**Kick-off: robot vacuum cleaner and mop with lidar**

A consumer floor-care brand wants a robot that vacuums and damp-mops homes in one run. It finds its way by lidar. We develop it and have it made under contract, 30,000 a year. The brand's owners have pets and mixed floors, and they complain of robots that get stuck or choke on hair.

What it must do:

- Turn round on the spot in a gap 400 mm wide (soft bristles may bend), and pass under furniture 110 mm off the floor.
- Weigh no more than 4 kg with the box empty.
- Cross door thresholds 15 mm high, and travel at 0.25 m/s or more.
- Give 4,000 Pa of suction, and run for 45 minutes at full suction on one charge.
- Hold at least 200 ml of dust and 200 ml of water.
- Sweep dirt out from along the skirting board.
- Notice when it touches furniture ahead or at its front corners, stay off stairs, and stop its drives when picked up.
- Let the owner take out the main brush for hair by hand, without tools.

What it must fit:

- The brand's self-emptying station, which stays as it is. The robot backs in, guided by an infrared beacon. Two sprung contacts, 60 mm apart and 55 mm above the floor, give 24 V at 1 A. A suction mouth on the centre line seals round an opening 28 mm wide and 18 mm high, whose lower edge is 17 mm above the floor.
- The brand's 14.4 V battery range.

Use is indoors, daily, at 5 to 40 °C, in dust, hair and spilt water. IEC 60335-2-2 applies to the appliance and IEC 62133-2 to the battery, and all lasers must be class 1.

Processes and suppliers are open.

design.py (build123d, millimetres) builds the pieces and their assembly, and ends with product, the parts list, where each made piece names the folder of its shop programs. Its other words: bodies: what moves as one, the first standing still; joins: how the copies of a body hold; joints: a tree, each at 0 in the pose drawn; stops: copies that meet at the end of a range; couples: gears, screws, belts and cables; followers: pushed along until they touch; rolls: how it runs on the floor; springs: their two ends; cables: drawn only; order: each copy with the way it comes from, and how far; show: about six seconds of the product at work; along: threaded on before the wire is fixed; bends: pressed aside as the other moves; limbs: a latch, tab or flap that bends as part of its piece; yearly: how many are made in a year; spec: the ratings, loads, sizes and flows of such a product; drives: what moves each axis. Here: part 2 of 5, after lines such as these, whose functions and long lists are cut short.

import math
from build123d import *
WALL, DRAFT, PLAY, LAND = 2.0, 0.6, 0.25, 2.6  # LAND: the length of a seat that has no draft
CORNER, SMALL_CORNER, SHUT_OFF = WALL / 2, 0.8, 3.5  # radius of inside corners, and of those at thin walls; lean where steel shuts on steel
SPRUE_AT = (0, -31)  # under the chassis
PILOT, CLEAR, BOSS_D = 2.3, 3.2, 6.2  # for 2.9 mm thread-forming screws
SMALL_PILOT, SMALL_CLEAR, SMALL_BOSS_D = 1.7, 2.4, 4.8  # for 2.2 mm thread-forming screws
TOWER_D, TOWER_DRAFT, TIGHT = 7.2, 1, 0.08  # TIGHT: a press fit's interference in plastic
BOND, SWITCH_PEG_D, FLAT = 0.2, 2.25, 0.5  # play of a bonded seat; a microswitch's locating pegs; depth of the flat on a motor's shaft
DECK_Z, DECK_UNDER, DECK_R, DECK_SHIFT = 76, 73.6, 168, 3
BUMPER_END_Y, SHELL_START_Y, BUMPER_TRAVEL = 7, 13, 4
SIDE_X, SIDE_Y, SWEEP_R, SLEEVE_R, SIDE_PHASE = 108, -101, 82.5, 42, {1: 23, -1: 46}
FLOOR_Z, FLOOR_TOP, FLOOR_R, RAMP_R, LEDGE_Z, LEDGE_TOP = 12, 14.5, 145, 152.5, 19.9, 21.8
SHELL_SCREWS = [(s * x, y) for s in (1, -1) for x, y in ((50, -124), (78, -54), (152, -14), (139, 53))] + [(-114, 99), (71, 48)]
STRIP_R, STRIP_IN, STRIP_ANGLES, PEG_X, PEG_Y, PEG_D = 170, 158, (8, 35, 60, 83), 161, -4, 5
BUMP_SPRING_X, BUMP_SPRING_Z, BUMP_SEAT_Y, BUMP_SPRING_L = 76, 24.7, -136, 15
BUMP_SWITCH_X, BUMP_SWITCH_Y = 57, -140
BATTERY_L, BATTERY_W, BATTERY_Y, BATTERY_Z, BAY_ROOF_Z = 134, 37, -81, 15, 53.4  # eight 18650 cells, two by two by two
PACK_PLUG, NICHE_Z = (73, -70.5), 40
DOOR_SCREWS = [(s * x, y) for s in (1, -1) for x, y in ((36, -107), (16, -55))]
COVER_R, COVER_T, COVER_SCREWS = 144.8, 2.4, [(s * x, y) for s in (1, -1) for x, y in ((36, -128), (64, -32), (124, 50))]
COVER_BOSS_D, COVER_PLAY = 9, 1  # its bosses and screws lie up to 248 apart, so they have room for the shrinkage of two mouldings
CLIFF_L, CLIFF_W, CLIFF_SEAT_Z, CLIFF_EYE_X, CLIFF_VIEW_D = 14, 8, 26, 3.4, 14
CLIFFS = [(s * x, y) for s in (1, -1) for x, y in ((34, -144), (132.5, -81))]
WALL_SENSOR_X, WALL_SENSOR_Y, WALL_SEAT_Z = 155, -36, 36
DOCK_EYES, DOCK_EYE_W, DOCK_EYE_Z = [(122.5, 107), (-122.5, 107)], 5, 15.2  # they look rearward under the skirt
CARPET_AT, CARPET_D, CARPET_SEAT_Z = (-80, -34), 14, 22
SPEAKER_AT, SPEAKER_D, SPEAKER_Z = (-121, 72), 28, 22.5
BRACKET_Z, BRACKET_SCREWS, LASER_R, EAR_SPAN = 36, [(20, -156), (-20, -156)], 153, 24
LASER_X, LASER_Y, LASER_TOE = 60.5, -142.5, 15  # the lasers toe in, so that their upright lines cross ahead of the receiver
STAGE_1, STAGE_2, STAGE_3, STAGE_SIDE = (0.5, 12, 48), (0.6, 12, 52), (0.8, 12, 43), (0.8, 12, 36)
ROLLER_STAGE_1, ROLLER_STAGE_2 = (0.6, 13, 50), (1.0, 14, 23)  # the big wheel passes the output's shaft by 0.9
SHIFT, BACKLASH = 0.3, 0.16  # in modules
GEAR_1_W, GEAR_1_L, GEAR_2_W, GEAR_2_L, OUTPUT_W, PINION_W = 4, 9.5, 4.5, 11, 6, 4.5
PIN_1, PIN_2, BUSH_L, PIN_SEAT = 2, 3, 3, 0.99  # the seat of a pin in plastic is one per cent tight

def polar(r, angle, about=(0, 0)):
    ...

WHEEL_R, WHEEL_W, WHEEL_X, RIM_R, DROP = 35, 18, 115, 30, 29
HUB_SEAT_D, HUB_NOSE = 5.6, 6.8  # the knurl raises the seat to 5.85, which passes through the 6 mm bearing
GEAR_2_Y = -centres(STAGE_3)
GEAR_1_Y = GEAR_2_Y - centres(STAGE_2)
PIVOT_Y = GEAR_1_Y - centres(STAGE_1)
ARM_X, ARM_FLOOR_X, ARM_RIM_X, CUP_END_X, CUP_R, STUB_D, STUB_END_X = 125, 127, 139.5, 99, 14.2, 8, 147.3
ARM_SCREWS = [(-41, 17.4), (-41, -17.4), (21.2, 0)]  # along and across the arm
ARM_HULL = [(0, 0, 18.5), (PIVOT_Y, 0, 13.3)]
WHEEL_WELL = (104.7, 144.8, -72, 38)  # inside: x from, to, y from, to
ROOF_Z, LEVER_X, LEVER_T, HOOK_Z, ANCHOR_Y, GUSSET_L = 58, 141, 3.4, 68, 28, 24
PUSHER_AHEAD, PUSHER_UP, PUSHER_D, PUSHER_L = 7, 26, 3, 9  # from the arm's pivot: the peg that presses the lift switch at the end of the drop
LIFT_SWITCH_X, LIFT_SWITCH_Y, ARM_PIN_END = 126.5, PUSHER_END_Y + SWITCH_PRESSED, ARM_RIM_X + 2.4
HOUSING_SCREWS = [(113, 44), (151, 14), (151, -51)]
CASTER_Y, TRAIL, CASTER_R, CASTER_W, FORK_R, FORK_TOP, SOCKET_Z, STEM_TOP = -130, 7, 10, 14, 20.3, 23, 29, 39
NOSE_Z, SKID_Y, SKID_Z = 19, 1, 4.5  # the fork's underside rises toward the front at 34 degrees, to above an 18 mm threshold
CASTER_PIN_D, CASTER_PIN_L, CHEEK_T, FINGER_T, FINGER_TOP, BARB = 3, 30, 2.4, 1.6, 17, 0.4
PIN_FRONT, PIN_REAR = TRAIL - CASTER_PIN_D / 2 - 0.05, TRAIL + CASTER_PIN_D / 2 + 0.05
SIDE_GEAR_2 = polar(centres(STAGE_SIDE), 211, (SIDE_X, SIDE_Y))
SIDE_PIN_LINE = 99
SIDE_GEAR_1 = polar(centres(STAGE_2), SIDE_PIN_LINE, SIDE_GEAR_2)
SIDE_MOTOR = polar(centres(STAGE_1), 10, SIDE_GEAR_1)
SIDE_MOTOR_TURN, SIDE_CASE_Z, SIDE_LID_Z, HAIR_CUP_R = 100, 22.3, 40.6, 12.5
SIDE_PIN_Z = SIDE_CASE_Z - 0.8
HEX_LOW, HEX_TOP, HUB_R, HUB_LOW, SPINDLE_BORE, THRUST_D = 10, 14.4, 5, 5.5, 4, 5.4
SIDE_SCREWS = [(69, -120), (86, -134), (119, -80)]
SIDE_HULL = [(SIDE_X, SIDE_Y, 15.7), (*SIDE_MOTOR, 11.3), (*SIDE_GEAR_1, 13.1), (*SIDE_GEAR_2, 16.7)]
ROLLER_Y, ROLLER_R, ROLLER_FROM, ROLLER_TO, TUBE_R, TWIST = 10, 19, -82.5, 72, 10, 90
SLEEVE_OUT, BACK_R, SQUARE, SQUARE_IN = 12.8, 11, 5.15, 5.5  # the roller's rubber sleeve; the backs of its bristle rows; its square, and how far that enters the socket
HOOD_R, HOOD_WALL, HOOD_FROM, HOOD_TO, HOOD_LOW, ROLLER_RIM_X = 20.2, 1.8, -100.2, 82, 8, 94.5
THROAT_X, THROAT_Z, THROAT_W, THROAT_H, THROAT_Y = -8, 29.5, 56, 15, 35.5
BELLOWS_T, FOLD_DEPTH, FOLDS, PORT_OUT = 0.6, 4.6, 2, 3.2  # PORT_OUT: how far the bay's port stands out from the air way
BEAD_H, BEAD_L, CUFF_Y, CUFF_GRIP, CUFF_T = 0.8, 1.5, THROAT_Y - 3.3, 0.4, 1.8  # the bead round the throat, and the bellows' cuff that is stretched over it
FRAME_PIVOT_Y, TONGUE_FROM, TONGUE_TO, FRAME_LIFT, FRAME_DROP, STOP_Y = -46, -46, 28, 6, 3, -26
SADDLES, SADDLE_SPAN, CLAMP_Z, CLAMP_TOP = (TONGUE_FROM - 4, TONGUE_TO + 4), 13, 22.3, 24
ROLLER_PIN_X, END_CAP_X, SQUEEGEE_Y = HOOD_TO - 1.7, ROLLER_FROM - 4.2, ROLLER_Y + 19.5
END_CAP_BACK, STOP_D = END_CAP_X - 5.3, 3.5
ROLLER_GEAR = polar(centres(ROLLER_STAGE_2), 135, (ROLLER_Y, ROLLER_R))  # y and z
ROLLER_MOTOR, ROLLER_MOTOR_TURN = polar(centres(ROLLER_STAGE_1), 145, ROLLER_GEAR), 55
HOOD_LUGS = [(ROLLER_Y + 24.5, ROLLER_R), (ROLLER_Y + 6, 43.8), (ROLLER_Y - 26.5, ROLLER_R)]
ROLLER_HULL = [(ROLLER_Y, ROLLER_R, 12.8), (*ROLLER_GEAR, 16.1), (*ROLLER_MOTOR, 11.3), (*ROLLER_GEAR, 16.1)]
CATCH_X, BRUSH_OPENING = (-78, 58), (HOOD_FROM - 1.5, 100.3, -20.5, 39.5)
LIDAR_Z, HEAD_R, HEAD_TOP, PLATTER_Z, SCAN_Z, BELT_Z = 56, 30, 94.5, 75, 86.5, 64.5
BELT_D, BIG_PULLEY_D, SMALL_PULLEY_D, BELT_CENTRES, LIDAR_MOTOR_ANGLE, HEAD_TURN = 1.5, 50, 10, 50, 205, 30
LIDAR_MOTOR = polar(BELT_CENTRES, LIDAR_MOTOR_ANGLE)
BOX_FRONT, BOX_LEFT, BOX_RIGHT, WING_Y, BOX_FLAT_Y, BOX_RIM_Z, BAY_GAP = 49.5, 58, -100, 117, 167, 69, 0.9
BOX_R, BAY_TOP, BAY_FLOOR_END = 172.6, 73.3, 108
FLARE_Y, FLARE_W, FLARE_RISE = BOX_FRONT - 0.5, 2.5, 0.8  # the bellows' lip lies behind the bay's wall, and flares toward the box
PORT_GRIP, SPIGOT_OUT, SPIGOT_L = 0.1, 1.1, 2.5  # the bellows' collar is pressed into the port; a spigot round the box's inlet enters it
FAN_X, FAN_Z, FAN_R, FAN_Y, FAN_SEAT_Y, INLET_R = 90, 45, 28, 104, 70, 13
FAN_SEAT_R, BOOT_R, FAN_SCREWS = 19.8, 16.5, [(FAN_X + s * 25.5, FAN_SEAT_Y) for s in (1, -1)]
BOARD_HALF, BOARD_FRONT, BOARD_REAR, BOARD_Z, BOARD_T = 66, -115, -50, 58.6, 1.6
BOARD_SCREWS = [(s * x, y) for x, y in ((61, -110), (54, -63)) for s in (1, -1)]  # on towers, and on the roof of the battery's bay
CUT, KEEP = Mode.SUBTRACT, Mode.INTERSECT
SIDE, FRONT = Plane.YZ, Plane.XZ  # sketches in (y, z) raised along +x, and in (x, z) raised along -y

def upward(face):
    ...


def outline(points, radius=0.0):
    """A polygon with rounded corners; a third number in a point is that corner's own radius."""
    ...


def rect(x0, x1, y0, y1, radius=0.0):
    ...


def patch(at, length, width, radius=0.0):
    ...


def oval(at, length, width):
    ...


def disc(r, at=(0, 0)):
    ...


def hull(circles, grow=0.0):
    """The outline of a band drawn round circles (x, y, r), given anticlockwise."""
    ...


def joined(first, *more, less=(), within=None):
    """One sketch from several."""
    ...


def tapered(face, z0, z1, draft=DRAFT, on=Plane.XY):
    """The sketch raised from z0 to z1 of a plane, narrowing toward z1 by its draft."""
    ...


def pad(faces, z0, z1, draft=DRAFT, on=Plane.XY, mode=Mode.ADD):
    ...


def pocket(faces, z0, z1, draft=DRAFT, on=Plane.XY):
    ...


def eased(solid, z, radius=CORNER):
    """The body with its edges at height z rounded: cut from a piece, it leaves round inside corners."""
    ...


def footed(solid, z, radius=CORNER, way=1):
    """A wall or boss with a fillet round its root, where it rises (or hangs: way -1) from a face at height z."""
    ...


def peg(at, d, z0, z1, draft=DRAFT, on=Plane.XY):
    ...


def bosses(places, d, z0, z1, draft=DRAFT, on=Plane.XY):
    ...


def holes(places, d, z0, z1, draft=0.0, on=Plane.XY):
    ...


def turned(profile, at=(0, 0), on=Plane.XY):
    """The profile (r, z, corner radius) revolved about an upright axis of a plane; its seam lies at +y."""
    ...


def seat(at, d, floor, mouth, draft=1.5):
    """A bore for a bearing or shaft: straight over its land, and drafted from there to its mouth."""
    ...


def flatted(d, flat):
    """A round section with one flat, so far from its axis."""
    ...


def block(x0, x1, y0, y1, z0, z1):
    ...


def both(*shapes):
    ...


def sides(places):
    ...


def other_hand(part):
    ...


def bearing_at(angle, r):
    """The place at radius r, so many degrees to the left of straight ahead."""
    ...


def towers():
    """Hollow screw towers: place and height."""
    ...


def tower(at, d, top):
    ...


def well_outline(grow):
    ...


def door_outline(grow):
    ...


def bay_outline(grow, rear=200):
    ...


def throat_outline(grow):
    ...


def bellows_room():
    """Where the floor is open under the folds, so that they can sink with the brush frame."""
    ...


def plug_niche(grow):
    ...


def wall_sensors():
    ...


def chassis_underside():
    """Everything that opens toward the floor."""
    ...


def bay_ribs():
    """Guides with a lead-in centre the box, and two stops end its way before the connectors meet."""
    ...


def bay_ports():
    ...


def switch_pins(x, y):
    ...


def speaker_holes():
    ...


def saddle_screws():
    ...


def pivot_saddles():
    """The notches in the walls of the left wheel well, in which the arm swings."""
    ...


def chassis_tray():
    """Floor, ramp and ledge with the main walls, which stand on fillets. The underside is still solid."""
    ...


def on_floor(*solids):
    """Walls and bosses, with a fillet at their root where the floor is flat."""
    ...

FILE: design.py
def make_chassis():
    x0, x1, y0, y1 = BRUSH_OPENING
    bump_pins = sides(switch_pins(BUMP_SWITCH_X, BUMP_SWITCH_Y))
    seat = [(-4.8, WALL), (-4.8, -6), (-3.2, -6), (-3.2, 0), (3.2, 0), (3.2, -6), (4.8, -6), (4.8, WALL)]
    with BuildPart() as chassis:
        add([chassis_tray(), *bay_ribs()])
        # Wells and sockets
        on_floor(tapered(door_outline(0.3 + WALL), FLOOR_Z, BATTERY_Z + WALL, 0))
        add(footed(tapered(patch((0, BATTERY_Y), BATTERY_L + 5.6, BATTERY_W + 5.6, 3.5), BATTERY_Z, BAY_ROOF_Z + WALL), BATTERY_Z + WALL))
        on_floor(tapered(plug_niche(WALL), FLOOR_Z, NICHE_Z + WALL))
        add(footed(peg((0, CASTER_Y), 8.5, SOCKET_Z, STEM_TOP), SOCKET_Z + WALL))
        on_floor(tapered(rect(-WHEEL_WELL[0] + 1, WHEEL_WELL[0] - 1, y0 - 1.6, y1 + 1.6), FLOOR_Z, FLOOR_TOP + WALL, 0))
        pad([patch(at, CLIFF_L + 4, CLIFF_W + 4, 1) for at in CLIFFS], FLOOR_Z, CLIFF_SEAT_Z)
        pad([patch(at, CLIFF_W + 4.2, CLIFF_L + 4.2, 1) for at in wall_sensors()], FLOOR_Z, WALL_SEAT_Z)
        on_floor(peg(CARPET_AT, CARPET_D + 4, FLOOR_Z, CARPET_SEAT_Z))
        bosses(sides([(SIDE_X, SIDE_Y)]), 2 * HAIR_CUP_R + 4.4, FLOOR_Z, SIDE_CASE_Z)
        r = SPEAKER_D / 2
        add(turned([(r - 3.6, FLOOR_Z), (r + 2.6, FLOOR_Z), (r + 2.6, FLOOR_TOP), (r + 1.4, FLOOR_TOP, CORNER), (r + 1.25, SPEAKER_Z + 2), (r + 0.15, SPEAKER_Z + 2), (r + 0.1, SPEAKER_Z),
                    (r - 1.9, SPEAKER_Z), (r - 2.1, FLOOR_TOP, CORNER), (r - 3.6, FLOOR_TOP)], SPEAKER_AT))
        # Towers, posts and saddles
        on_floor(*(tower(at, TOWER_D, top) for at, top in towers()))
        webs = [(HOUSING_SCREWS[0][0], WHEEL_WELL[3] + 2.6, 5, 2.8)] + [(WHEEL_WELL[1] + 2.6, y, 2.8, 5) for _, y in (*HOUSING_SCREWS[1:], SHELL_SCREWS[2])]
        pad([patch((s * x, y), long, wide) for x, y, long, wide in webs for s in (1, -1)], FLOOR_Z, WHEEL_R)
        pad(patch((BOX_LEFT + 3.2, FAN_SEAT_Y), 3, 5.2), FLOOR_Z, FAN_Z)
        pad([patch(at, 2.4, 6) for at in sides([(SIDE_SCREWS[2][0] + TOWER_D / 2 + 0.4, SIDE_SCREWS[2][1])])], FLOOR_Z, CLIFF_SEAT_Z)
        bosses(COVER_SCREWS, 13.6, FLOOR_Z, BATTERY_Z + WALL, 0)
        bosses(BOARD_SCREWS[2:], SMALL_BOSS_D, BAY_ROOF_Z + WALL, BOARD_Z)
        bosses(DOOR_SCREWS + COVER_SCREWS, BOSS_D, BATTERY_Z, BATTERY_Z + 9)
        bosses(sides([polar(7, 120, SIDE_GEAR_1)]), 3.5, FLOOR_Z, SIDE_CASE_Z)
        bosses(bump_pins, 3.8, FLOOR_Z, LEDGE_TOP)
        bosses(bump_pins, SWITCH_PEG_D, LEDGE_TOP, LEDGE_TOP + 5, 0)
        pad([outline([(x + u, BUMP_SEAT_Y + v) for u, v in seat]) for x in (BUMP_SPRING_X, -BUMP_SPRING_X)], FLOOR_Z, BUMP_SPRING_Z + 3.5)
        bosses(saddle_screws(), SMALL_BOSS_D, FLOOR_Z, ROLLER_R)
        pad([patch((x, FRAME_PIVOT_Y), 3, SADDLE_SPAN) for x in SADDLES], FLOOR_Z, ROLLER_R)
        bosses([(x, STOP_Y) for x in SADDLES], STOP_D, FLOOR_Z, ROLLER_R - 1 - (STOP_Y + STOP_D / 2 - FRAME_PIVOT_Y) * math.tan(math.radians(FRAME_DROP)))
        on_floor(tapered(patch((FAN_X, FAN_SEAT_Y), 48, 2.4), FLOOR_Z, FAN_Z))
        pad([patch((s * 86, -47), 33, 1.6) for s in (1, -1)] + [patch((x, 79), 1.6, 70) for x in (72, 108)], FLOOR_Z, FLOOR_TOP + 4)  # ribs
        add(chassis_underside(), mode=CUT)
        # Openings
        pocket(joined(bay_outline(BAY_GAP - 0.7), within=rect(-200, 200, BAY_FLOOR_END, 200)), FLOOR_TOP + 1, FLOOR_Z - 1, 0)
        pocket(rect(x0, x1, y0, y1, 2), FLOOR_TOP + WALL, FLOOR_Z, 2)
        pocket(bellows_room(), FLOOR_TOP + WALL, FLOOR_Z, 0)
        pocket([patch(at, CLIFF_L + BOND, CLIFF_W + BOND) for at in CLIFFS], CLIFF_SEAT_Z, CLIFF_SEAT_Z - 3, 0)
        pocket([patch(at, CLIFF_W + BOND, CLIFF_L + BOND) for at in wall_sensors()], WALL_SEAT_Z, WALL_SEAT_Z - 3, 0)
        pocket([patch(at, DOCK_EYE_W + BOND, DOCK_EYE_W + BOND) for at in DOCK_EYES], LEDGE_TOP, LEDGE_Z, 0)
        holes([CARPET_AT], CARPET_D + BOND, CARPET_SEAT_Z, FLOOR_Z)
        holes(speaker_holes(), 3.5, SPEAKER_Z, FLOOR_Z)
        holes([(0, CASTER_Y)], 4.35, STEM_TOP, SOCKET_Z, DRAFT)
        pocket([oval((x, y + BUMPER_TRAVEL / 2), PEG_D + 2 * PLAY, PEG_D + BUMPER_TRAVEL + 0.05) for x, y in sides([(PEG_X, PEG_Y)])], LEDGE_TOP + CORNER, LEDGE_Z, 0)
        pocket(patch(PACK_PLUG, 5.5, 13.1), NICHE_Z + WALL, NICHE_Z, 0)  # Micro-Fit 3.0 panel cut-out, three ways
        add(both(*pivot_saddles()), mode=CUT)
        add([peg((FRAME_PIVOT_Y, ROLLER_R), 4.3, x - 3, x + 3, 0, SIDE) for x in SADDLES], mode=CUT)
        holes([(FAN_X, FAN_Z)], 2 * FAN_SEAT_R, -FAN_SEAT_Y - 2, -FAN_SEAT_Y + 2, on=FRONT)
        pocket(hull([(FAN_X, FAN_Z, BOOT_R), (FAN_X, BAY_TOP + 10, BOOT_R + 0.6)]), -WING_Y - 1, -WING_Y + 4, 0, FRONT)
        add(bay_ports(), mode=CUT)
        add([peg(at, SMALL_PILOT if top == BOARD_Z else PILOT, top, top - 10, 0) for at, top in towers()], mode=CUT)
        holes(DOOR_SCREWS + COVER_SCREWS, PILOT, BATTERY_Z, BATTERY_Z + 9)
        holes(BOARD_SCREWS[2:], SMALL_PILOT, BOARD_Z, BAY_ROOF_Z)
        holes(saddle_screws(), SMALL_PILOT, ROLLER_R, FLOOR_Z + 1.4)
    return chassis.part


def make_bottom_cover():
    x0, x1, y0, y1 = BRUSH_OPENING
    low = FLOOR_Z - COVER_T
    with BuildPart() as cover:
        add(turned([(0, low), (COVER_R - COVER_T, low), (COVER_R, FLOOR_Z), (0, FLOOR_Z)]))
        bosses(COVER_SCREWS, COVER_BOSS_D, FLOOR_Z, BATTERY_Z, 0)
        holes(COVER_SCREWS, 6.4, low, BATTERY_Z - WALL)
        holes(COVER_SCREWS, 3.8, low, BATTERY_Z)
        pocket([door_outline(0.5), rect(x0 + 1, x1 - 1, y0, y1, 2), rect(-200, 200, BAY_FLOOR_END, 200), *(patch(at, CLIFF_L + 2, CLIFF_W + 2, 1) for at in CLIFFS)]
               + [rect(s * WHEEL_WELL[0], s * 200, *WHEEL_WELL[2:], 2) for s in (1, -1)], low, FLOOR_Z, 0)
        holes([(0, CASTER_Y)], 2 * FORK_R + 2, low, FLOOR_Z)
        holes(sides([(SIDE_X, SIDE_Y)]), 2 * HAIR_CUP_R + 26, low, FLOOR_Z)
        holes([CARPET_AT], CARPET_D + 1, low, FLOOR_Z)
        holes(speaker_holes(), 3.5, low, FLOOR_Z)
        holes([SPRUE_AT], 12, FLOOR_Z, FLOOR_Z - 0.8, 45)  # room for the stub of the chassis's sprue
    return cover.part


def make_battery_door():
    with BuildPart() as door:
        pad(door_outline(0), BATTERY_Z - WALL, BATTERY_Z, 0)
        holes(DOOR_SCREWS, CLEAR, BATTERY_Z - WALL, BATTERY_Z)
    return door.part


def make_battery_pad():
    with BuildPart() as cushion:
        pad(patch((0, 0), 100, 26, 3), 0, 2, 0)
    return cushion.part


def laser_places():
    """Left laser, right laser and the receiver between them."""
    return [Pos(s * LASER_X, LASER_Y, BRACKET_Z + WALL) * Rot(0, 0, -s * LASER_TOE) for s in (1, -1)] + [Pos(0, -LASER_R, BRACKET_Z + WALL)]


def laser_screws():
    return [tuple((place * Pos(s * EAR_SPAN / 2, 0)).position)[:2] for place in laser_places() for s in (1, -1)]


def make_laser_bracket():
    wedge = outline([(0, 0), bearing_at(-29, 220), bearing_at(29, 220)])
    with BuildPart() as bracket:
        pad(joined(disc(LASER_R + 9), less=[disc(LASER_R - 11)], within=wedge), BRACKET_Z, BRACKET_Z + WALL, 0)
        bosses(laser_screws()[:4:3], BOSS_D, BRACKET_Z, BRACKET_Z + WALL, 0)  # lobes under the lasers' outer ears
        pad(joined(disc(LASER_R - 9.6), less=[disc(LASER_R - 11)], within=wedge), BRACKET_Z + WALL, BRACKET_Z + WALL + 2.5, 0)
        bosses(laser_screws(), SMALL_BOSS_D, BRACKET_Z, BRACKET_Z - 3.5)
        holes(laser_screws(), SMALL_PILOT, BRACKET_Z + WALL, BRACKET_Z - 3.5, DRAFT)
        holes(BRACKET_SCREWS, CLEAR, BRACKET_Z, BRACKET_Z + WALL)
    return bracket.part


# ======== Caster
def fork_hollow():
    return turned([(0, 0), (FORK_R - 1.6, 0), (FORK_R - 1.9, FORK_TOP - WALL, 1), (0, FORK_TOP - WALL)])


def fork_slope():
    """What lies under the fork's nose and skids."""
    return tapered(outline([(-FORK_R - 3, 0), (FORK_R, 0), (FORK_R, SKID_Z), (SKID_Y, SKID_Z), (-FORK_R, NOSE_Z), (-FORK_R - 3, NOSE_Z)]), -FORK_R - 3, FORK_R + 3, 0, SIDE)


def finger_windows():
    """They free the back of each snap finger, and let the mould form its barb from above."""
    return both(tapered(rect(CASTER_W / 2 - 0.5, CASTER_W / 2 + 1.1 + CHEEK_T, PIN_FRONT - 0.9, PIN_FRONT + 1.9), FORK_TOP, CASTER_R - 1.1, SHUT_OFF))


def make_caster_fork():
    """The roller's pin snaps into the two cheeks, and is prised out to clear hair. The floor pushes it up and back, away from the fingers."""
    low, face = SKID_Z - 1, PIN_FRONT - FINGER_T
    with BuildPart() as fork:
        bosses([(0, 0)], 2 * FORK_R, CASTER_R, FORK_TOP, 1)
        add(footed(peg((0, 0), 8.5, FORK_TOP, SOCKET_Z), FORK_TOP))
        add(fork_hollow(), mode=CUT)
        cheek = tapered(rect(CASTER_W / 2 + 0.3, CASTER_W / 2 + 0.3 + CHEEK_T, -FORK_R - 2, PIN_REAR + 3.5, 0.5), FORK_TOP - WALL, SKID_Z)
        add(both(footed(cheek, FORK_TOP - WALL, way=-1).intersect(peg((0, 0), 2 * FORK_R - 1.2, FORK_TOP - WALL, 0)).solid()))
        add([fork_slope(), *finger_windows()], mode=CUT)
        holes([(TRAIL, CASTER_R)], PIN_REAR - PIN_FRONT, -CASTER_W, CASTER_W, on=SIDE)
        pocket([outline([(PIN_REAR, CASTER_R), (PIN_REAR + 0.3, low), (PIN_FRONT - 0.5, low), (PIN_FRONT + BARB, CASTER_R - 1.8), (PIN_FRONT + BARB, CASTER_R)]),
                outline([(face - 1.85, low), (face + 0.35, low), (face - 0.45, FINGER_TOP), (face - 1.65, FINGER_TOP)])], -CASTER_W, CASTER_W, 0, SIDE)  # the pin's way in, and the finger's room
        holes([(0, 0)], 3.94, SOCKET_Z, FORK_TOP - WALL)
    return fork.part


def make_caster_roller():
    half = CASTER_W / 2
    with BuildPart() as roller:
        upper = [(CASTER_R - 0.4, half - 1.5, 1), (CASTER_R - 1.4, half), (CASTER_R - 2.5, half), (CASTER_R - 2.7, 1), (3.5, 1), (3.3, half), (1.68, half)]
        add(turned([(CASTER_R, 0), *upper, (1.6, 0), *[(p[0], -p[1], *p[2:]) for p in upper[::-1]]]))
    return roller.part


def stem_profile():
    low = FORK_TOP - WALL + 0.2
    return [(0, low), (1.7, low), (2, low + 0.6), (2, STEM_TOP + 0.2), (3.5, STEM_TOP + 0.2), (3.5, STEM_TOP + 1.4), (3.2, STEM_TOP + 1.7), (0, STEM_TOP + 1.7)]


def make_caster_stem():
    """Knurled where it is pressed into the fork."""
    with BuildPart() as stem:
        add(turned(stem_profile()))
    return stem.part


# ======== Gears
def gear_outline(stage, wheel):
    """Involute teeth of 20 degrees, one of them along +x. Pinions are shifted out and wheels in."""
    module, teeth, shift = stage[0], stage[1 + wheel], -SHIFT if wheel else SHIFT
    pitch, angle = module * teeth / 2, math.radians(20)
    base, tip, root = pitch * math.cos(angle), pitch + module * (0.9 + shift), pitch - module * (1.2 - shift)
    start = max(base, root)

    def half(r):
        roll = math.acos(min(base / r, 1))
        return math.degrees((math.pi / 2 + 2 * shift * math.tan(angle) - BACKLASH / 2) / teeth + math.tan(angle) - angle - math.tan(roll) + roll)
    edges = []
    for k in range(teeth):
        a, radii = 360 * k / teeth, (start, (start + tip) / 2, tip)
        edges += [Edge.make_three_point_arc(*(polar(r, a + s * half(r)) for r in radii)) for s in (1, -1)]
        edges.append(Edge.make_line(polar(tip, a - half(tip)), polar(tip, a + half(tip))))
        edges.append(Edge.make_line(polar(root, a + half(root)), polar(root, a + 360 / teeth - half(root))))
        if root < start:
            edges += [Edge.make_line(polar(root, a + s * half(root)), polar(start, a + s * half(root))) for s in (1, -1)]
    return upward(Face(Wire(edges)))


def toothed_wheel(stage, low, wide, hub_r, both_sides=True):
    """A rim of teeth on a thinner web."""
    rim = stage[0] * (stage[2] / 2 - 3.6)
    pad(gear_outline(stage, 1), low, low + wide, 0)
    deep = (wide - 2) / 2
    for z, way in ((low, 1), (low + wide, -1))[:1 + both_sides]:
        add(turned([(hub_r, z), (rim, z), (rim - 0.15, z + way * deep), (hub_r + 0.15, z + way * deep)]), mode=CUT)


def compound_gear(big, small, wide, long, pin):
    with BuildPart() as gear:
        toothed_wheel(big, 0, wide, small[0] * (small[1] / 2 + 1.5))
        pad(gear_outline(small, 0), wide, long, 0)
        holes([(0, 0)], pin + 0.15, 0, long)
        holes([(0, 0)], pin + 0.15, long - LAND, long, -1)
    return gear.part


def pinion(stage, shaft):
    with BuildPart() as gear:
        pad(gear_outline(stage, 0), 0, PINION_W, 0)
        pocket(flatted(shaft - 0.04, shaft / 2 - FLAT), 0, PINION_W, 0)
    return gear.part


def make_motor_pinion():
    return pinion(STAGE_1, 2)


def make_first_gear():
    return compound_gear(STAGE_1, STAGE_2, GEAR_1_W, GEAR_1_L, PIN_1)


def make_second_gear():
    return compound_gear(STAGE_2, STAGE_3, GEAR_2_W, GEAR_2_L, PIN_2)


def make_axle_gear():
    with BuildPart() as gear:
        toothed_wheel(STAGE_3, 0, OUTPUT_W, 6)
        bosses([(0, 0)], 9.6, OUTPUT_W, OUTPUT_W + 4)
        for mouth in (0, OUTPUT_W + 4):
            seat((0, 0), 5.94, OUTPUT_W - 1, mouth)
    return gear.part


def mesh_turns(places, stages, last):
    """How far each shaft of a train is turned so that its teeth mesh, from the motor to the output."""
    turns = [last]
    for driver, driven, (_, small, big) in zip(places[-2::-1], places[:0:-1], stages[::-1]):
        toward = math.degrees(math.atan2(driver[1] - driven[1], driver[0] - driven[0]))
        turns.insert(0, toward + 180 - (turns[0] - toward) * big / small + 180 / small)
    return turns


# ======== Wheel modules. Arm and cover lie in the arm's frame: x along it from the axle, z outboard.
ARM_PINS, ARM_PIN_FEET = [((GEAR_1_Y, 0), PIN_1), ((GEAR_2_Y, 0), PIN_2)], (ARM_PIN_END - 16, ARM_PIN_END - 20)


def arm_hollow():
    return eased(tapered(hull(ARM_HULL), ARM_RIM_X, ARM_FLOOR_X), ARM_FLOOR_X)


def make_wheel_arm():
    pivot = (PIVOT_Y, 0)
    with BuildPart() as arm:
        pad(hull(ARM_HULL, 1.8), ARM_RIM_X, ARM_X)
        bosses(ARM_SCREWS, SMALL_BOSS_D + 0.2, ARM_RIM_X, ARM_X)
        cup = footed(peg(pivot, 2 * CUP_R + 1.4, ARM_X, WHEEL_WELL[0] + 0.35), ARM_X, way=-1)
        add(cup.intersect(tapered(hull(ARM_HULL, 1.8), ARM_RIM_X, CUP_END_X)))
        bosses([pivot], 2 * CUP_R, WHEEL_WELL[0] + 0.35, CUP_END_X, 1)
        add(footed(peg((0, 0), 17, ARM_X, ARM_FLOOR_X - 6.5), ARM_X, way=-1))
        bosses([ARM_PINS[1][0]], 6.6, ARM_X, ARM_PIN_FEET[1] - 1.2)
        add(arm_hollow(), mode=CUT)
        bosses([ARM_PINS[0][0]], 5, ARM_FLOOR_X, ARM_FLOOR_X + 2.5, 0)
        bosses([ARM_PINS[1][0]], 6, ARM_FLOOR_X, ARM_FLOOR_X + 0.7, 0)
        add(eased(peg(pivot, 25.2, CUP_END_X, ARM_X), ARM_X, 0.9), mode=CUT)  # the motor's can, which has this radius
        holes([pivot], 6.5, ARM_X, ARM_FLOOR_X)
        holes([(PIVOT_Y, s * 8.5) for s in (1, -1)], 2.2, ARM_X, ARM_FLOOR_X)
        seat((0, 0), 13 + BOND / 2, ARM_FLOOR_X - 5, ARM_FLOOR_X)  # 686 bearing
        holes([(0, 0)], 10.6, ARM_FLOOR_X - 7, ARM_FLOOR_X - 5, 3)
        for (at, d), foot in zip(ARM_PINS, ARM_PIN_FEET):
            holes([at], d * PIN_SEAT, foot, ARM_RIM_X)
        holes(ARM_SCREWS, SMALL_PILOT + 0.05, ARM_RIM_X, ARM_FLOOR_X, DRAFT)
    return arm.part


def make_left_arm_cover():
    top, hook = ARM_RIM_X + WALL, HOOK_Z - WHEEL_R
    lever, pusher = [(7, 10), (7, 14), (3, 20.5), (3, hook + 3.5)], (PIVOT_Y - PUSHER_AHEAD, PUSHER_UP)
    with BuildPart() as cover:
        pad(hull(ARM_HULL, 1.8), ARM_RIM_X, top, 0)
        bosses(ARM_SCREWS, SMALL_BOSS_D + 0.4, ARM_RIM_X, top, 0)
        pad(outline([(PIVOT_Y + u, v) for u, v in lever] + [(PIVOT_Y - u, v) for u, v in lever[::-1]], 1), ARM_RIM_X, ARM_RIM_X + LEVER_T, 1)  # the spring's lever, which is also the stop
        pad(hull([(PIVOT_Y, PUSHER_UP - 2, 2.5), (*pusher, PUSHER_D / 2 + 0.8)]), ARM_RIM_X, top, 0)
        bosses([pusher], PUSHER_D, ARM_RIM_X, ARM_RIM_X - PUSHER_L)  # presses the lift switch, clear of the spring
        pad(hull(ARM_HULL, -0.1).cut(hull(ARM_HULL, -1.1)).face(), ARM_RIM_X, ARM_RIM_X - 0.5, 0)  # dust lip
        bosses([(0, 0)], 12, top, ARM_RIM_X + BUSH_L + 1.5, 0)
        bosses([at for at, _ in ARM_PINS], 6, top, top + WALL, 2)
        bosses([ARM_PINS[1][0]], 6, ARM_RIM_X, ARM_RIM_X - 0.4, 0)
        bosses([(PIVOT_Y, 0)], STUB_D + 3, top, WHEEL_WELL[1] - 0.35)
        bosses([(PIVOT_Y, 0)], STUB_D, top, STUB_END_X)
        holes([(PIVOT_Y, 0)], STUB_D - 3.4, STUB_END_X, top, DRAFT)
        seat((0, 0), 8 - TIGHT, ARM_RIM_X + BUSH_L, ARM_RIM_X)  # sintered bush, behind a lip
        holes([(0, 0)], 5, top, top + 2 * WALL)
        for at, d in ARM_PINS:
            seat(at, d + 0.02, top + 0.6, ARM_RIM_X - 1)
        holes([(PIVOT_Y + 0.3, hook)], 2.4, ARM_RIM_X, ARM_RIM_X + LEVER_T)
        holes(ARM_SCREWS, SMALL_CLEAR, ARM_RIM_X, top)
    return cover.part


def make_right_arm_cover():
    with BuildPart() as cover:
        add(make_left_arm_cover())
        mirror(about=Plane.XZ, mode=Mode.REPLACE)
    return cover.part


def axle_profile():
    start, step, end = WHEEL_X - WHEEL_W / 2 + 2.5, ARM_RIM_X - 0.2, ARM_RIM_X + 4
    r, shoulder = HUB_SEAT_D / 2, WHEEL_X + HUB_NOSE
    return [(0, start), (r - 0.4, start), (r, start + 0.7), (r, shoulder), (3, shoulder + 0.4), (3, ARM_FLOOR_X), (4, ARM_FLOOR_X), (4, ARM_FLOOR_X + 1), (3, ARM_FLOOR_X + 1), (3, step - 1),
            (1.98, step), (1.98, end - 0.5), (1.7, end), (0, end)]


def make_axle():
    """Knurled under the hub and under the gear."""
    with BuildPart() as axle:
        add(turned(axle_profile()))
    return axle.part


def make_wheel_hub():
    half = WHEEL_W / 2 - 1.2
    with BuildPart() as hub:
        add(turned([(2, -half + 1), (4.9, -half + 1), (5.1, -1, CORNER), (RIM_R - 2.1, -1, CORNER), (RIM_R - 1.9, -half), (RIM_R - 0.1, -half), (RIM_R, 0), (RIM_R - 0.1, half),
                    (RIM_R - 1.9, half), (RIM_R - 2.1, 1, CORNER), (5.1, 1, CORNER), (4.9, 5.8), (4, HUB_NOSE), (2, HUB_NOSE)]))
        for mouth in (-half + 1, HUB_NOSE):
            seat((0, 0), HUB_SEAT_D - TIGHT, 0, mouth, DRAFT)
        with PolarLocations(0, 6):
            pad(rect(4.5, RIM_R - 1.5, -0.7, 0.7), 1, 4)
            pad(rect(4.5, RIM_R - 1.5, -0.7, 0.7), -1, -half + 1.5)
    return hub.part


def make_tyre():
    """Two rows of blocks, half a pitch apart."""
    blocks, root = 20, WHEEL_R - 2
    with BuildPart() as tyre:
        for way in (1, -1):
            turns = [(k + (way > 0) / 2) * 360 / blocks for k in range(blocks)]
            pad(outline([polar(r, a + b) for a in turns for r, b in ((root, -6.5), (WHEEL_R, -4.8), (WHEEL_R, 0), (WHEEL_R, 4.8), (root, 6.5))]), 0, way * WHEEL_W / 2, 0)
        add(turned([(RIM_R - 1.5, -WHEEL_W / 2), (WHEEL_R - 0.2, -WHEEL_W / 2, 1.5), (WHEEL_R + 0.05, 0), (WHEEL_R - 0.2, WHEEL_W / 2, 1.5), (RIM_R - 1.5, WHEEL_W / 2)]), mode=KEEP)
        add(make_wheel_hub(), mode=CUT)
    return tyre.part


def wheel_arch(grow):
    with BuildPart() as arch:
        bosses([(0, WHEEL_R)], 2 * (WHEEL_R + 1.4 + grow), WHEEL_WELL[0] - 4, ARM_X + 4, 0, SIDE)
        pad(rect(WHEEL_WELL[0] - grow, ARM_X + 1 + grow, -60, 60), WHEEL_R, DECK_UNDER, mode=KEEP)
        fillet([edge for edge in arch.edges() if edge.geom_type != GeomType.LINE], CORNER + grow)
        add(block(0, 200, -60, 60, ROOF_Z - WALL - 1, DECK_Z), mode=KEEP)
    return arch.part


def housing_hollow():
    """The wheel's room, the notches for the arm's pivot, and the window under the spring's hook. Notches and window end in leaning faces."""
    flank = tapered(well_outline(WALL + 0.9), WHEEL_R, ROOF_Z, SHUT_OFF)
    notches = [peg((PIVOT_Y, WHEEL_R), 2 * (CUP_R + PLAY), WHEEL_WELL[0] - 4, WHEEL_WELL[0] + 1, 0, SIDE),
               peg((PIVOT_Y, WHEEL_R), STUB_D + 2 * PLAY, WHEEL_WELL[1] - 1, WHEEL_WELL[1] + 4, 0, SIDE)]
    return [eased(tapered(well_outline(0), WHEEL_R, ROOF_Z - WALL), ROOF_Z - WALL), wheel_arch(0), *(notch.intersect(flank).solid() for notch in notches),
            tapered(rect(LEVER_X - 2.6, LEVER_X + 2.6, ANCHOR_Y + 2.7, ANCHOR_Y + 6.6), ROOF_Z - WALL - 1, HOOK_Z + 1, SHUT_OFF)]


def make_left_wheel_housing():
    drop = math.radians(DROP)
    slot_end = PIVOT_Y + 3 / math.cos(drop) + (ROOF_Z - WHEEL_R) * math.tan(drop)  # the lever stops here
    with BuildPart() as housing:
        pad(well_outline(WALL), WHEEL_R, ROOF_Z)
        add(wheel_arch(WALL))
        pad([oval((HOUSING_SCREWS[0][0], HOUSING_SCREWS[0][1] - 1.5), 7.2, 10.2)] + [oval((x - 1.5, y), 10.2, 7.2) for x, y in HOUSING_SCREWS[1:]], WHEEL_R, WHEEL_R + WALL, 0)
        pad(outline([(ANCHOR_Y - GUSSET_L, ROOF_Z - 1), (ANCHOR_Y + 3.6, ROOF_Z - 1), (ANCHOR_Y + 3.6, HOOK_Z + 1), (ANCHOR_Y + 5.5, HOOK_Z + 1), (ANCHOR_Y + 5.4, HOOK_Z + 4),
                     (ANCHOR_Y, HOOK_Z + 4), (ANCHOR_Y - 0.1, HOOK_Z - 4)]), LEVER_X - 1.5, LEVER_X + 1.5, 0, SIDE)  # the spring's hook, with a gusset that spreads its pull over the roof
        add(housing_hollow(), mode=CUT)
        pad(patch((ARM_RIM_X - 1, 0), 5, 8), ROOF_Z - WALL, WHEEL_R + ARM_HULL[0][2] + 1.8, 0)  # the arm carries the robot here
        pocket(rect(ARM_RIM_X - 0.6, ARM_RIM_X + LEVER_T + 0.6, PIVOT_Y - 4, slot_end), ROOF_Z, ROOF_Z - WALL, 0)
        pocket(rect(ARM_RIM_X - PUSHER_L - 0.6, ARM_RIM_X + LEVER_T + 0.6, PIVOT_Y - PUSHER_AHEAD - PUSHER_D, PIVOT_Y - 4), ROOF_Z, ROOF_Z - WALL, 0)  # the pusher's way in
        bosses(switch_pins(LIFT_SWITCH_X, LIFT_SWITCH_Y), SWITCH_PEG_D, ROOF_Z, ROOF_Z + 5, 0)
        holes(HOUSING_SCREWS, CLEAR, WHEEL_R, WHEEL_R + WALL)
    return housing.part


def make_right_wheel_housing():
    return other_hand(make_left_wheel_housing())


# ======== Side brush drives
SIDE_PINS = [(SIDE_GEAR_1, PIN_1), (SIDE_GEAR_2, PIN_2)]
SIDE_GEAR_Z = SIDE_CASE_Z + WALL + 0.3


def side_case_hollow():
    return eased(tapered(hull(SIDE_HULL), SIDE_LID_Z, SIDE_CASE_Z + WALL), SIDE_CASE_Z + WALL)

def make_left_side_case():
    axis, floor = (SIDE_X, SIDE_Y), SIDE_CASE_Z + WALL
    with BuildPart() as case:
        pad(hull(SIDE_HULL, 1.8), SIDE_LID_Z, SIDE_CASE_Z)
        add(side_case_hollow(), mode=CUT)
        add(turned([(0, SIDE_CASE_Z + 1), (0, 13.2), (7.7, 13.2), (7.8, SIDE_CASE_Z, CORNER), (HAIR_CUP_R - 1.6, SIDE_CASE_Z, CORNER), (HAIR_CUP_R - 1.4, FLOOR_Z),
                    (HAIR_CUP_R - 0.15, FLOOR_Z), (HAIR_CUP_R, SIDE_CASE_Z), (HAIR_CUP_R, SIDE_CASE_Z + 1)], axis))  # the bush's boss, and the hair cup round it
        bosses([SIDE_GEAR_2], 6, floor, floor + 0.2, 0)
        bosses([SIDE_GEAR_1, SIDE_GEAR_2], 6, SIDE_CASE_Z, SIDE_CASE_Z - WALL, 0)
        bosses([SIDE_GEAR_1], 4.6, floor, SIDE_GEAR_Z + OUTPUT_W - 0.2)
        seat(axis, 12 - TIGHT, floor - 8, floor, 1)  # sintered bush 8 x 12 x 8
        with Locations(axis), PolarLocations(0, 4):
            pad(rect(6 - TIGHT / 2, 6.4, -0.4, 0.4), floor - 8 + LAND, floor, 0)  # crush ribs
        holes([axis], 12.6, floor, floor - 0.4, 45)
        holes([axis], 8.8, floor - 8, FLOOR_Z, -3)
        holes([axis], 2 * HUB_R + 1, FLOOR_Z, HEX_TOP + 0.6)
        for at, d in SIDE_PINS:
            holes([at], d * PIN_SEAT, SIDE_PIN_Z, SIDE_LID_Z)
    return case.part


def make_right_side_case():
    return other_hand(make_left_side_case())


def side_motor_screws():
    return [polar(s * 8.5, SIDE_MOTOR_TURN, SIDE_MOTOR) for s in (1, -1)]


def make_left_side_lid():
    axis, top, shoulder = (SIDE_X, SIDE_Y), SIDE_LID_Z + WALL, SIDE_GEAR_Z + OUTPUT_W + 0.15
    with BuildPart() as lid:
        pad(hull(SIDE_HULL, 1.8), SIDE_LID_Z, top, 0)
        pad([hull([(*at, 3.6), (*near, 7)]) for at, near in zip(SIDE_SCREWS, (SIDE_GEAR_2, SIDE_GEAR_2, (SIDE_X, SIDE_Y)))], SIDE_LID_Z, top, 0)
        pad(hull(SIDE_HULL, -0.1).cut(hull(SIDE_HULL, -1.1)).face(), SIDE_LID_Z, SIDE_LID_Z - 0.4, 0)  # dust lip
        bosses([SIDE_GEAR_2], 6, SIDE_LID_Z, SIDE_GEAR_Z + GEAR_2_L + 0.2)
        bosses([axis], THRUST_D, SIDE_LID_Z, shoulder)  # takes the floor's push on the spindle
        bosses([axis], SPINDLE_BORE - 0.12, shoulder, shoulder - LAND)  # and is its upper journal
        holes([axis], THRUST_D - 2.8, top, shoulder + 1, DRAFT)
        holes([SIDE_MOTOR], 6.5, SIDE_LID_Z, top)
        holes(side_motor_screws(), 2.2, SIDE_LID_Z, top)
        holes(side_motor_screws(), 4.2, SIDE_LID_Z, SIDE_LID_Z - 1)
        holes([SIDE_GEAR_2], PIN_2 + 0.02, SIDE_CASE_Z, top - 0.9)  # the second pin locates the lid
        pocket(Pos(*SIDE_GEAR_1) * Rot(0, 0, SIDE_PIN_LINE) * oval((0, 0), PIN_1 + 0.6, PIN_1 + 0.02), SIDE_LID_Z, top - 0.9, 0)  # and the first, in a slot, keeps it from turning
        holes(SIDE_SCREWS, CLEAR, SIDE_LID_Z, top)
    return lid.part


def make_right_side_lid():
    return other_hand(make_left_side_lid())


def make_side_spindle():
    with BuildPart() as spindle:
        toothed_wheel(STAGE_SIDE, SIDE_GEAR_Z, OUTPUT_W, 4.7)
        bosses([(0, 0)], 9.4, SIDE_GEAR_Z, SIDE_GEAR_Z - 0.2, 0)
        bosses([(0, 0)], 7.92, SIDE_GEAR_Z, HEX_TOP + 0.2)
        pad(outline([polar(3.46, a) for a in range(0, 360, 60)]), HEX_TOP + 0.2, HEX_LOW, 0.5)  # 6 mm hexagon
        holes([(0, 0)], SPINDLE_BORE, SIDE_GEAR_Z + OUTPUT_W, 19, DRAFT)
        holes([(0, 0)], SMALL_PILOT, HEX_LOW, 19)
    return spindle.part


# ======== Roller unit apart from the roller. Gear case, gears and roller lie in the frame (y, z, x).
AXIS, BLADE_ANGLES, BRISTLE_ANGLES = (ROLLER_Y, ROLLER_R), (0, 120, 240), (60, 180, 300)


def hood_section(r, flare):
    """Round above the roller's axis, with skirts that lean out or in below it."""
    left, right = (ROLLER_Y - r, ROLLER_R), (ROLLER_Y + r, ROLLER_R)
    feet = (ROLLER_Y - r - flare, HOOD_LOW), (ROLLER_Y + r + flare, HOOD_LOW)
    return upward(Face(Wire([Edge.make_three_point_arc(right, (ROLLER_Y, ROLLER_R + r), left), Edge.make_line(left, feet[0]), Edge.make_line(*feet), Edge.make_line(feet[1], right)])))


def hood_hollow():
    with BuildPart() as hollow:
        pad(hood_section(HOOD_R, 0.15), HOOD_FROM, HOOD_TO + 30, 0, SIDE)
        pad(rect(HOOD_FROM + WALL, HOOD_TO + 30, -50, 60), HOOD_LOW, 45, mode=KEEP)
        fillet(hollow.faces().sort_by(Axis.X)[0].edges().sort_by(Axis.Z)[1:], CORNER)
    return hollow.part


def throat_bore():
    return tapered(throat_outline(0.3), -THROAT_Y - 22, -ROLLER_Y, DRAFT, FRONT)


def gear_boss_room():
    return peg(ROLLER_GEAR, 5.5, HOOD_TO, HOOD_TO - 3, 0, SIDE)


def make_brush_frame():
    outer, low, high = HOOD_R + HOOD_WALL, ROLLER_R - 1, ROLLER_R + 1
    with BuildPart() as frame:
        pad(hood_section(outer, -0.15), HOOD_FROM, HOOD_TO, 0, SIDE)
        pocket(outline([(HOOD_FROM - 1, 0), (HOOD_FROM + 0.2, 0), (HOOD_FROM, ROLLER_R), (HOOD_FROM + 0.3, 45), (HOOD_FROM - 1, 45)]), -60, 60, 0, FRONT)
        sill, roof = THROAT_Z - THROAT_H / 2 - WALL, THROAT_Z + THROAT_H / 2 + WALL
        pad(rect(THROAT_X - THROAT_W / 2 - 2.1, THROAT_X + THROAT_W / 2 + 2.1, ROLLER_Y, THROAT_Y), sill, roof)
        for z in (sill - BEAD_H, roof + BEAD_H):
            pad(patch((THROAT_X, THROAT_Y - BEAD_L / 2), THROAT_W + 2 * (2.1 + BEAD_H), BEAD_L), sill, z)  # the bellows' cuff hooks behind this bead
        half = [(FRAME_PIVOT_Y, 1.9), (FRAME_PIVOT_Y + 3, 1, 2 * WALL), (ROLLER_Y - outer + 0.15, 1, 1.2 * CORNER), (ROLLER_Y - outer + 0.5, 3), (ROLLER_Y, 3)]  # the tongue flares into pivot and hood
        pad(outline([(y, ROLLER_R - z, *r) for y, z, *r in half] + [(y, ROLLER_R + z, *r) for y, z, *r in half[::-1]]), TONGUE_FROM, TONGUE_TO, 0, SIDE)
        pad(rect(SADDLES[0] - 2.5, SADDLES[1] + 2.5, STOP_Y - 10, STOP_Y + 2), low, high, 0)  # ears between the stops
        bosses([(FRAME_PIVOT_Y, ROLLER_R)], 4, SADDLES[0] - 2.5, SADDLES[1] + 2.5, 0, SIDE)
        for x in (TONGUE_FROM + 2, (TONGUE_FROM + TONGUE_TO) / 2, TONGUE_TO - 2):
            add(footed(tapered(rect(x - 0.75, x + 0.75, FRAME_PIVOT_Y + 4, ROLLER_Y), high, high + 5), high, SMALL_CORNER))
        pad([patch((x, ROLLER_Y), 10, 2 * outer + 5.2) for x in CATCH_X], low, high, 0)  # the guard snaps over these
        pad([hull([(*at, 2.6), (ROLLER_Y + (at[0] - ROLLER_Y) * (abs(at[0] - ROLLER_Y) < 9), ROLLER_R, 2.8)]) for at in HOOD_LUGS], HOOD_TO, HOOD_TO - 9, 0, SIDE)
        bosses([ROLLER_GEAR], 8.4, HOOD_TO, HOOD_TO - 4.5, 0, SIDE)
        add([hood_hollow(), throat_bore(), gear_boss_room()], mode=CUT)
        pad(joined(disc(HOOD_R + 0.5, AXIS), less=[disc(HOOD_R - 2.5, AXIS)], within=rect(-50, 60, ROLLER_R + 4, 60)), ROLLER_FROM - 4, ROLLER_FROM - 2.5, 0, SIDE)  # holds the end cap
        holes(HOOD_LUGS, SMALL_PILOT, HOOD_TO, HOOD_TO - 8, on=SIDE)
    return frame.part


def make_pivot_clamp():
    screws = [(0, FRAME_PIVOT_Y + s * SADDLE_SPAN / 2) for s in (1, -1)]
    with BuildPart() as clamp:
        pad(rect(-2.7, 2.7, screws[1][1] - 2.7, STOP_Y + 3, 2.2), CLAMP_Z, CLAMP_TOP, 0)
        bosses(screws, SMALL_BOSS_D, CLAMP_Z, ROLLER_R)
        pad(patch((0, FRAME_PIVOT_Y), 3, SADDLE_SPAN), CLAMP_Z, ROLLER_R)
        holes([(FRAME_PIVOT_Y, ROLLER_R)], 4.3, -3, 3, on=SIDE)
        holes(screws, SMALL_CLEAR, ROLLER_R, CLAMP_Z + WALL)
    return clamp.part


def roller_cover_outline():
    rear, top, front = HOOD_LUGS
    return hull([(*AXIS, ROLLER_HULL[0][2] + 1.8), (*rear, 3), (*top, 3), (*ROLLER_MOTOR, 13.1), (*front, 3)])


def roller_motor_screws():
    return [polar(s * 8, ROLLER_MOTOR_TURN, ROLLER_MOTOR) for s in (1, -1)]


def make_roller_gear_case():
    floor = HOOD_TO + WALL
    with BuildPart() as case:
        pad([roller_cover_outline(), hood_section(HOOD_R + HOOD_WALL, -0.15)], HOOD_TO, floor, 1)
        add(footed(tapered(hull(ROLLER_HULL, 1.75), floor, ROLLER_RIM_X), floor, SMALL_CORNER).intersect(tapered(roller_cover_outline(), floor, ROLLER_RIM_X, 0)))
        bosses(HOOD_LUGS, 5.6, floor, ROLLER_RIM_X)
        add(eased(tapered(hull(ROLLER_HULL, 0.1), ROLLER_RIM_X, floor), floor, SMALL_CORNER), mode=CUT)
        bosses([AXIS], 23, HOOD_TO, floor - 6.3)
        bosses([ROLLER_GEAR], 5.2, HOOD_TO, HOOD_TO - 2.8, 0)
        seat(AXIS, 19 + BOND / 2, floor - 5, floor)  # 6800 bearing
        holes([AXIS], 15, floor - 7, floor - 5, 3)
        holes([ROLLER_MOTOR], 10.1, HOOD_TO, floor)
        holes(roller_motor_screws(), 2.8, HOOD_TO, floor)
        holes([ROLLER_GEAR], PIN_2 * PIN_SEAT, ROLLER_PIN_X, floor)
        holes(HOOD_LUGS, SMALL_CLEAR, HOOD_TO, ROLLER_RIM_X, -DRAFT)
    return case.part


def make_roller_gear_cover():
    top = ROLLER_RIM_X + WALL
    with BuildPart() as cover:
        pad(roller_cover_outline(), ROLLER_RIM_X, top, 0)
        bosses([ROLLER_GEAR], 7, top, top + 1.8, 0)
        bosses([AXIS], 12, top, ROLLER_RIM_X + BUSH_L + 1.5, 0)
        seat(AXIS, 8 - TIGHT, ROLLER_RIM_X + BUSH_L, ROLLER_RIM_X)  # sintered bush, behind a lip
        holes([AXIS], 5, top, top + 2 * WALL)
        holes([ROLLER_GEAR], PIN_2 + 0.02, ROLLER_RIM_X, top)
        holes(HOOD_LUGS, SMALL_CLEAR, ROLLER_RIM_X, top)
    return cover.part


def make_roller_pinion():
    return pinion(ROLLER_STAGE_1, 2.3)


def make_roller_gear():
    return compound_gear(ROLLER_STAGE_1, ROLLER_STAGE_2, GEAR_1_W, GEAR_1_L + 0.3, PIN_2)


def make_roller_socket():
    low = HOOD_TO + WALL + 0.5
    with BuildPart() as socket:
        pad(gear_outline(ROLLER_STAGE_2, 1), low, low + 5, 0)
        add(turned([(3.4, low + 5), (8, low + 5), (7.8, low + 2.2), (3.6, low + 2.2)]), mode=CUT)
        bosses([(0, 0)], 12.4, low, low - 0.5, 0)
        bosses([(0, 0)], 10.06, low - 0.5, low - 0.5 - LAND, 0)
        bosses([(0, 0)], 10.06, low - 0.5 - LAND, ROLLER_TO + 4)
        bosses([(0, 0)], 4.4, low + 5, ROLLER_RIM_X - 0.3)
        bosses([(0, 0)], 3.92, ROLLER_RIM_X - 0.3, ROLLER_RIM_X + 3.5, 0)
        pocket(patch((0, 0), SQUARE + 0.2, SQUARE + 0.2), ROLLER_TO + 4, HOOD_TO + 1)
        holes([(0, 0)], 3.4, HOOD_TO, low + 3, DRAFT)
    return socket.part


def make_roller_tube():
    with BuildPart() as tube:
        bosses([(0, 0)], 2 * TUBE_R, ROLLER_FROM, ROLLER_TO, 0)
        holes([(0, 0)], 2 * (TUBE_R - WALL), ROLLER_FROM, ROLLER_TO)
    return tube.part


def roller_plug():
    """A flange on the tube's end, and a spigot into it."""
    bore = TUBE_R - WALL - 0.03
    add(turned([(0, 0), (bore - 1.8, 0), (bore - 1.6, -6), (bore - 0.5, -6), (bore - 0.06, -5.4), (bore, 0), (SLEEVE_OUT, 0), (SLEEVE_OUT, WALL), (0, WALL)]))


def make_drive_plug():
    with BuildPart() as plug:
        roller_plug()
        pad(patch((0, 0), SQUARE + 0.05, SQUARE + 0.05), WALL, 4 + SQUARE_IN)
        chamfer(plug.edges().group_by(Axis.Z)[-1], 0.5)
        holes([(0, 0)], 1.8, 4 + SQUARE_IN, WALL, DRAFT)
    return plug.part


def make_idle_plug():
    with BuildPart() as plug:
        roller_plug()
        bosses([(0, 0)], 6.5, 0, -7.2)
        holes([(0, 0)], 3 * PIN_SEAT, -6, WALL)
    return plug.part


def make_felt_washer():
    with BuildPart() as washer:
        bosses([(0, 0)], 20, 0, 2, 0)
        holes([(0, 0)], 4, 0, 2)
    return washer.part


def make_end_cap():
    face, back = END_CAP_X, END_CAP_BACK
    with BuildPart() as cap:
        pad(hood_section(HOOD_R - 0.2, 0.1), face, back + 1.5)
        pocket(joined(hood_section(HOOD_R - 1.9, 0), within=rect(-50, 60, HOOD_LOW + 1.7, 60)), back + 1.5, face - WALL)
        bosses([AXIS], 10.5, face - WALL, back)
        holes([AXIS], 7 + BOND / 2, face, face - 3)  # 683 bearing
        holes([AXIS], 5.2, face, back + 1.2)
    return cap.part


def wound(section):
    """A section carried along the roller with its twist."""
    return Solid.extrude_linear_with_rotation(Pos(0, 0, ROLLER_FROM) * Rot(0, 0, -TWIST / 2) * section, (0, 0, ROLLER_FROM), (0, 0, ROLLER_TO - ROLLER_FROM), TWIST)


def bristle_section():
    """A dovetailed back, and the bristles that fan out from it."""
    side = [(BACK_R, 1.9), (SLEEVE_OUT, 1), (ROLLER_R - 0.08, 1.7)]
    return outline([(x, -y) for x, y in side] + side[::-1])


def make_bristle_row():
    with BuildPart() as row:
        add(wound(bristle_section()))
    return row.part


def sleeve_section():
    blade = outline([(TUBE_R + 1, -1), (ROLLER_R - 0.01, -0.55), (ROLLER_R - 0.01, 0.55), (TUBE_R + 1, 1)])
    return joined(disc(SLEEVE_OUT), *(Rot(0, 0, a) * blade for a in BLADE_ANGLES), less=[Rot(0, 0, a) * bristle_section() for a in BRISTLE_ANGLES])


def make_roller_sleeve():
    """Three blades on a sleeve of 85 Shore A that is moulded round the tube. The bristle rows slide into its three dovetail grooves, and the plugs shut them in."""
    with BuildPart() as sleeve:
        add(wound(sleeve_section()))
        holes([(0, 0)], 2 * TUBE_R, ROLLER_FROM, ROLLER_TO)
    return sleeve.part


def guard_arms():
    """Each snap arm as a solid raised from its section in (y, z), and the steel that forms its barb from below. The barb has a ramp each way, so the guard pulls off by hand."""
    edge, catch = HOOD_R + HOOD_WALL + 2.8, ROLLER_R + 1.05
    arm = [(edge + 0.2, HOOD_LOW), (edge + 1.7, HOOD_LOW), (edge + 1.3, catch + 3.5), (edge + 0.3, catch + 3.5), (edge - 0.8, catch + 1), (edge - 0.8, catch + 0.6), (edge, catch - 0.2)]
    under = [(edge + 0.3, HOOD_LOW - WALL - 0.4), (edge, catch - 0.2), (edge - 0.8, catch + 0.6), (edge - 1.2, catch + 0.6), (edge - 2.1, HOOD_LOW - WALL - 0.4)]
    flanks = [tapered(patch((x, ROLLER_Y), 11, 80), HOOD_LOW - WALL - 1, catch + 4, SHUT_OFF) for x in CATCH_X]  # arm and steel narrow together toward the barb
    return [[tapered(outline([(ROLLER_Y + s * y, z) for y, z in section]), HOOD_FROM, HOOD_TO, 0, SIDE).intersect(flank).solid() for flank in flanks for s in (1, -1)]
            for section in (arm, under)]


def make_brush_guard():
    arms, windows = guard_arms()
    with BuildPart() as guard:
        pad(rect(HOOD_FROM, HOOD_TO, ROLLER_Y - 27.5, ROLLER_Y + 27.5, 3), HOOD_LOW - WALL, HOOD_LOW, 0)
        chamfer(guard.edges().group_by(Axis.Z)[0].sort_by(Axis.Y)[0], 0.9)
        add(arms)
        add(windows, mode=CUT)
        pocket(rect(ROLLER_FROM - 2.5, ROLLER_TO + 2.5, ROLLER_Y - 16, ROLLER_Y + 16, 2), HOOD_LOW, HOOD_LOW - WALL, 0)
        pocket(rect(ROLLER_FROM + 3, ROLLER_TO - 3, SQUEEGEE_Y - 1.5, SQUEEGEE_Y), HOOD_LOW, HOOD_LOW - WALL, 0)  # the squeegee's slot
        pocket(rect(ROLLER_TO + 5.4, HOOD_TO, ROLLER_Y - 5, ROLLER_Y + 5), HOOD_LOW, HOOD_LOW - 0.7, 0)  # under the bearing's boss
        # The spacer behind the end cap keeps the square in its socket; with the guard off, the roller slides out of the socket and drops
        pad(rect(HOOD_FROM + WALL + 0.05, END_CAP_BACK, ROLLER_Y - 1, ROLLER_Y + 1), HOOD_LOW, ROLLER_R + 5, 0.5)
        pocket(outline([(END_CAP_BACK, ROLLER_R + 1), (END_CAP_BACK, ROLLER_R + 6), (END_CAP_BACK - 3, ROLLER_R + 6)]), -ROLLER_Y - 2, -ROLLER_Y + 2, 0, FRONT)
    return guard.part


def make_squeegee():
    with BuildPart() as strip:
        pad(rect(ROLLER_FROM + 3, ROLLER_TO - 3, 0, HOOD_LOW), 0, 1.5, 0)
    return strip.part


def bellows_loft(rows):
    with BuildPart() as sleeve:
        loft([FRONT.offset(-y) * throat_outline(grow) for y, grow in rows], ruled=True)
    return sleeve.part


def bellows_folds(grow):
    """Crests and roots from the throat to the bay's wall, as y and how far each stands out from the air way."""
    step = (BOX_FRONT - BAY_GAP - WALL - 0.5 - THROAT_Y) / (2 * FOLDS)
    return [(THROAT_Y + 0.3 + k * step, grow + FOLD_DEPTH * (k % 2)) for k in range(2 * FOLDS + 1)]


def cuff_groove(grow):
    """Where the cuff lies on the throat's bead, and runs into the first fold."""
    return [(y, 1.8 + BEAD_H + grow) for y in (THROAT_Y - BEAD_L, THROAT_Y + 0.8)]


def bellows_bore():
    cuff = [(y, WALL - CUFF_GRIP) for y in (CUFF_Y, THROAT_Y - BEAD_L - 0.1)]
    lip = [(FLARE_Y, 1.5), (FLARE_Y + FLARE_RISE + BELLOWS_T, PORT_OUT + FLARE_W - 0.3)]
    return bellows_loft([*cuff, *cuff_groove(0), *bellows_folds(1.8)[1:], *lip])


def make_bellows():
    """Two thin folds of 40 Shore A, 20 mm long when stretched out: they resist the frame's float with about 1 N a mm at the roller.
    Its collar is pressed into the bay's port, and the suction draws its lip onto the box."""
    folds = bellows_folds(1.8)
    across = BELLOWS_T * math.dist(*folds[:2]) / (folds[1][0] - folds[0][0])
    cuff = [(y, 1.8 + BEAD_H + CUFF_T) for y in (CUFF_Y, THROAT_Y)]
    collar = [(y, PORT_OUT + PORT_GRIP) for y in (BOX_FRONT - BAY_GAP - WALL + 0.2, FLARE_Y)]
    lip = [(FLARE_Y + FLARE_RISE + t, PORT_OUT + FLARE_W) for t in (0, BELLOWS_T)]
    with BuildPart() as bellows:
        add(bellows_loft([*cuff, cuff_groove(across)[1], *bellows_folds(1.8 + across)[1:], *collar, *lip]))
        add(bellows_bore(), mode=CUT)
    return bellows.part


# ======== Lidar apart from the hood
BEARING_Z, MODULE_Z, MODULE_T, HEAD_SCREW_R = LIDAR_Z + 4, PLATTER_Z + 3, 1.6, 20.5
MODULE_SCREWS, HOOD_SCREWS = ([polar(HEAD_SCREW_R, a + b) for b in (0, 180)] for a in (0, 90))


def lidar_motor_screws():
    return [polar(s * 8.5, LIDAR_MOTOR_ANGLE + 90, LIDAR_MOTOR) for s in (1, -1)]
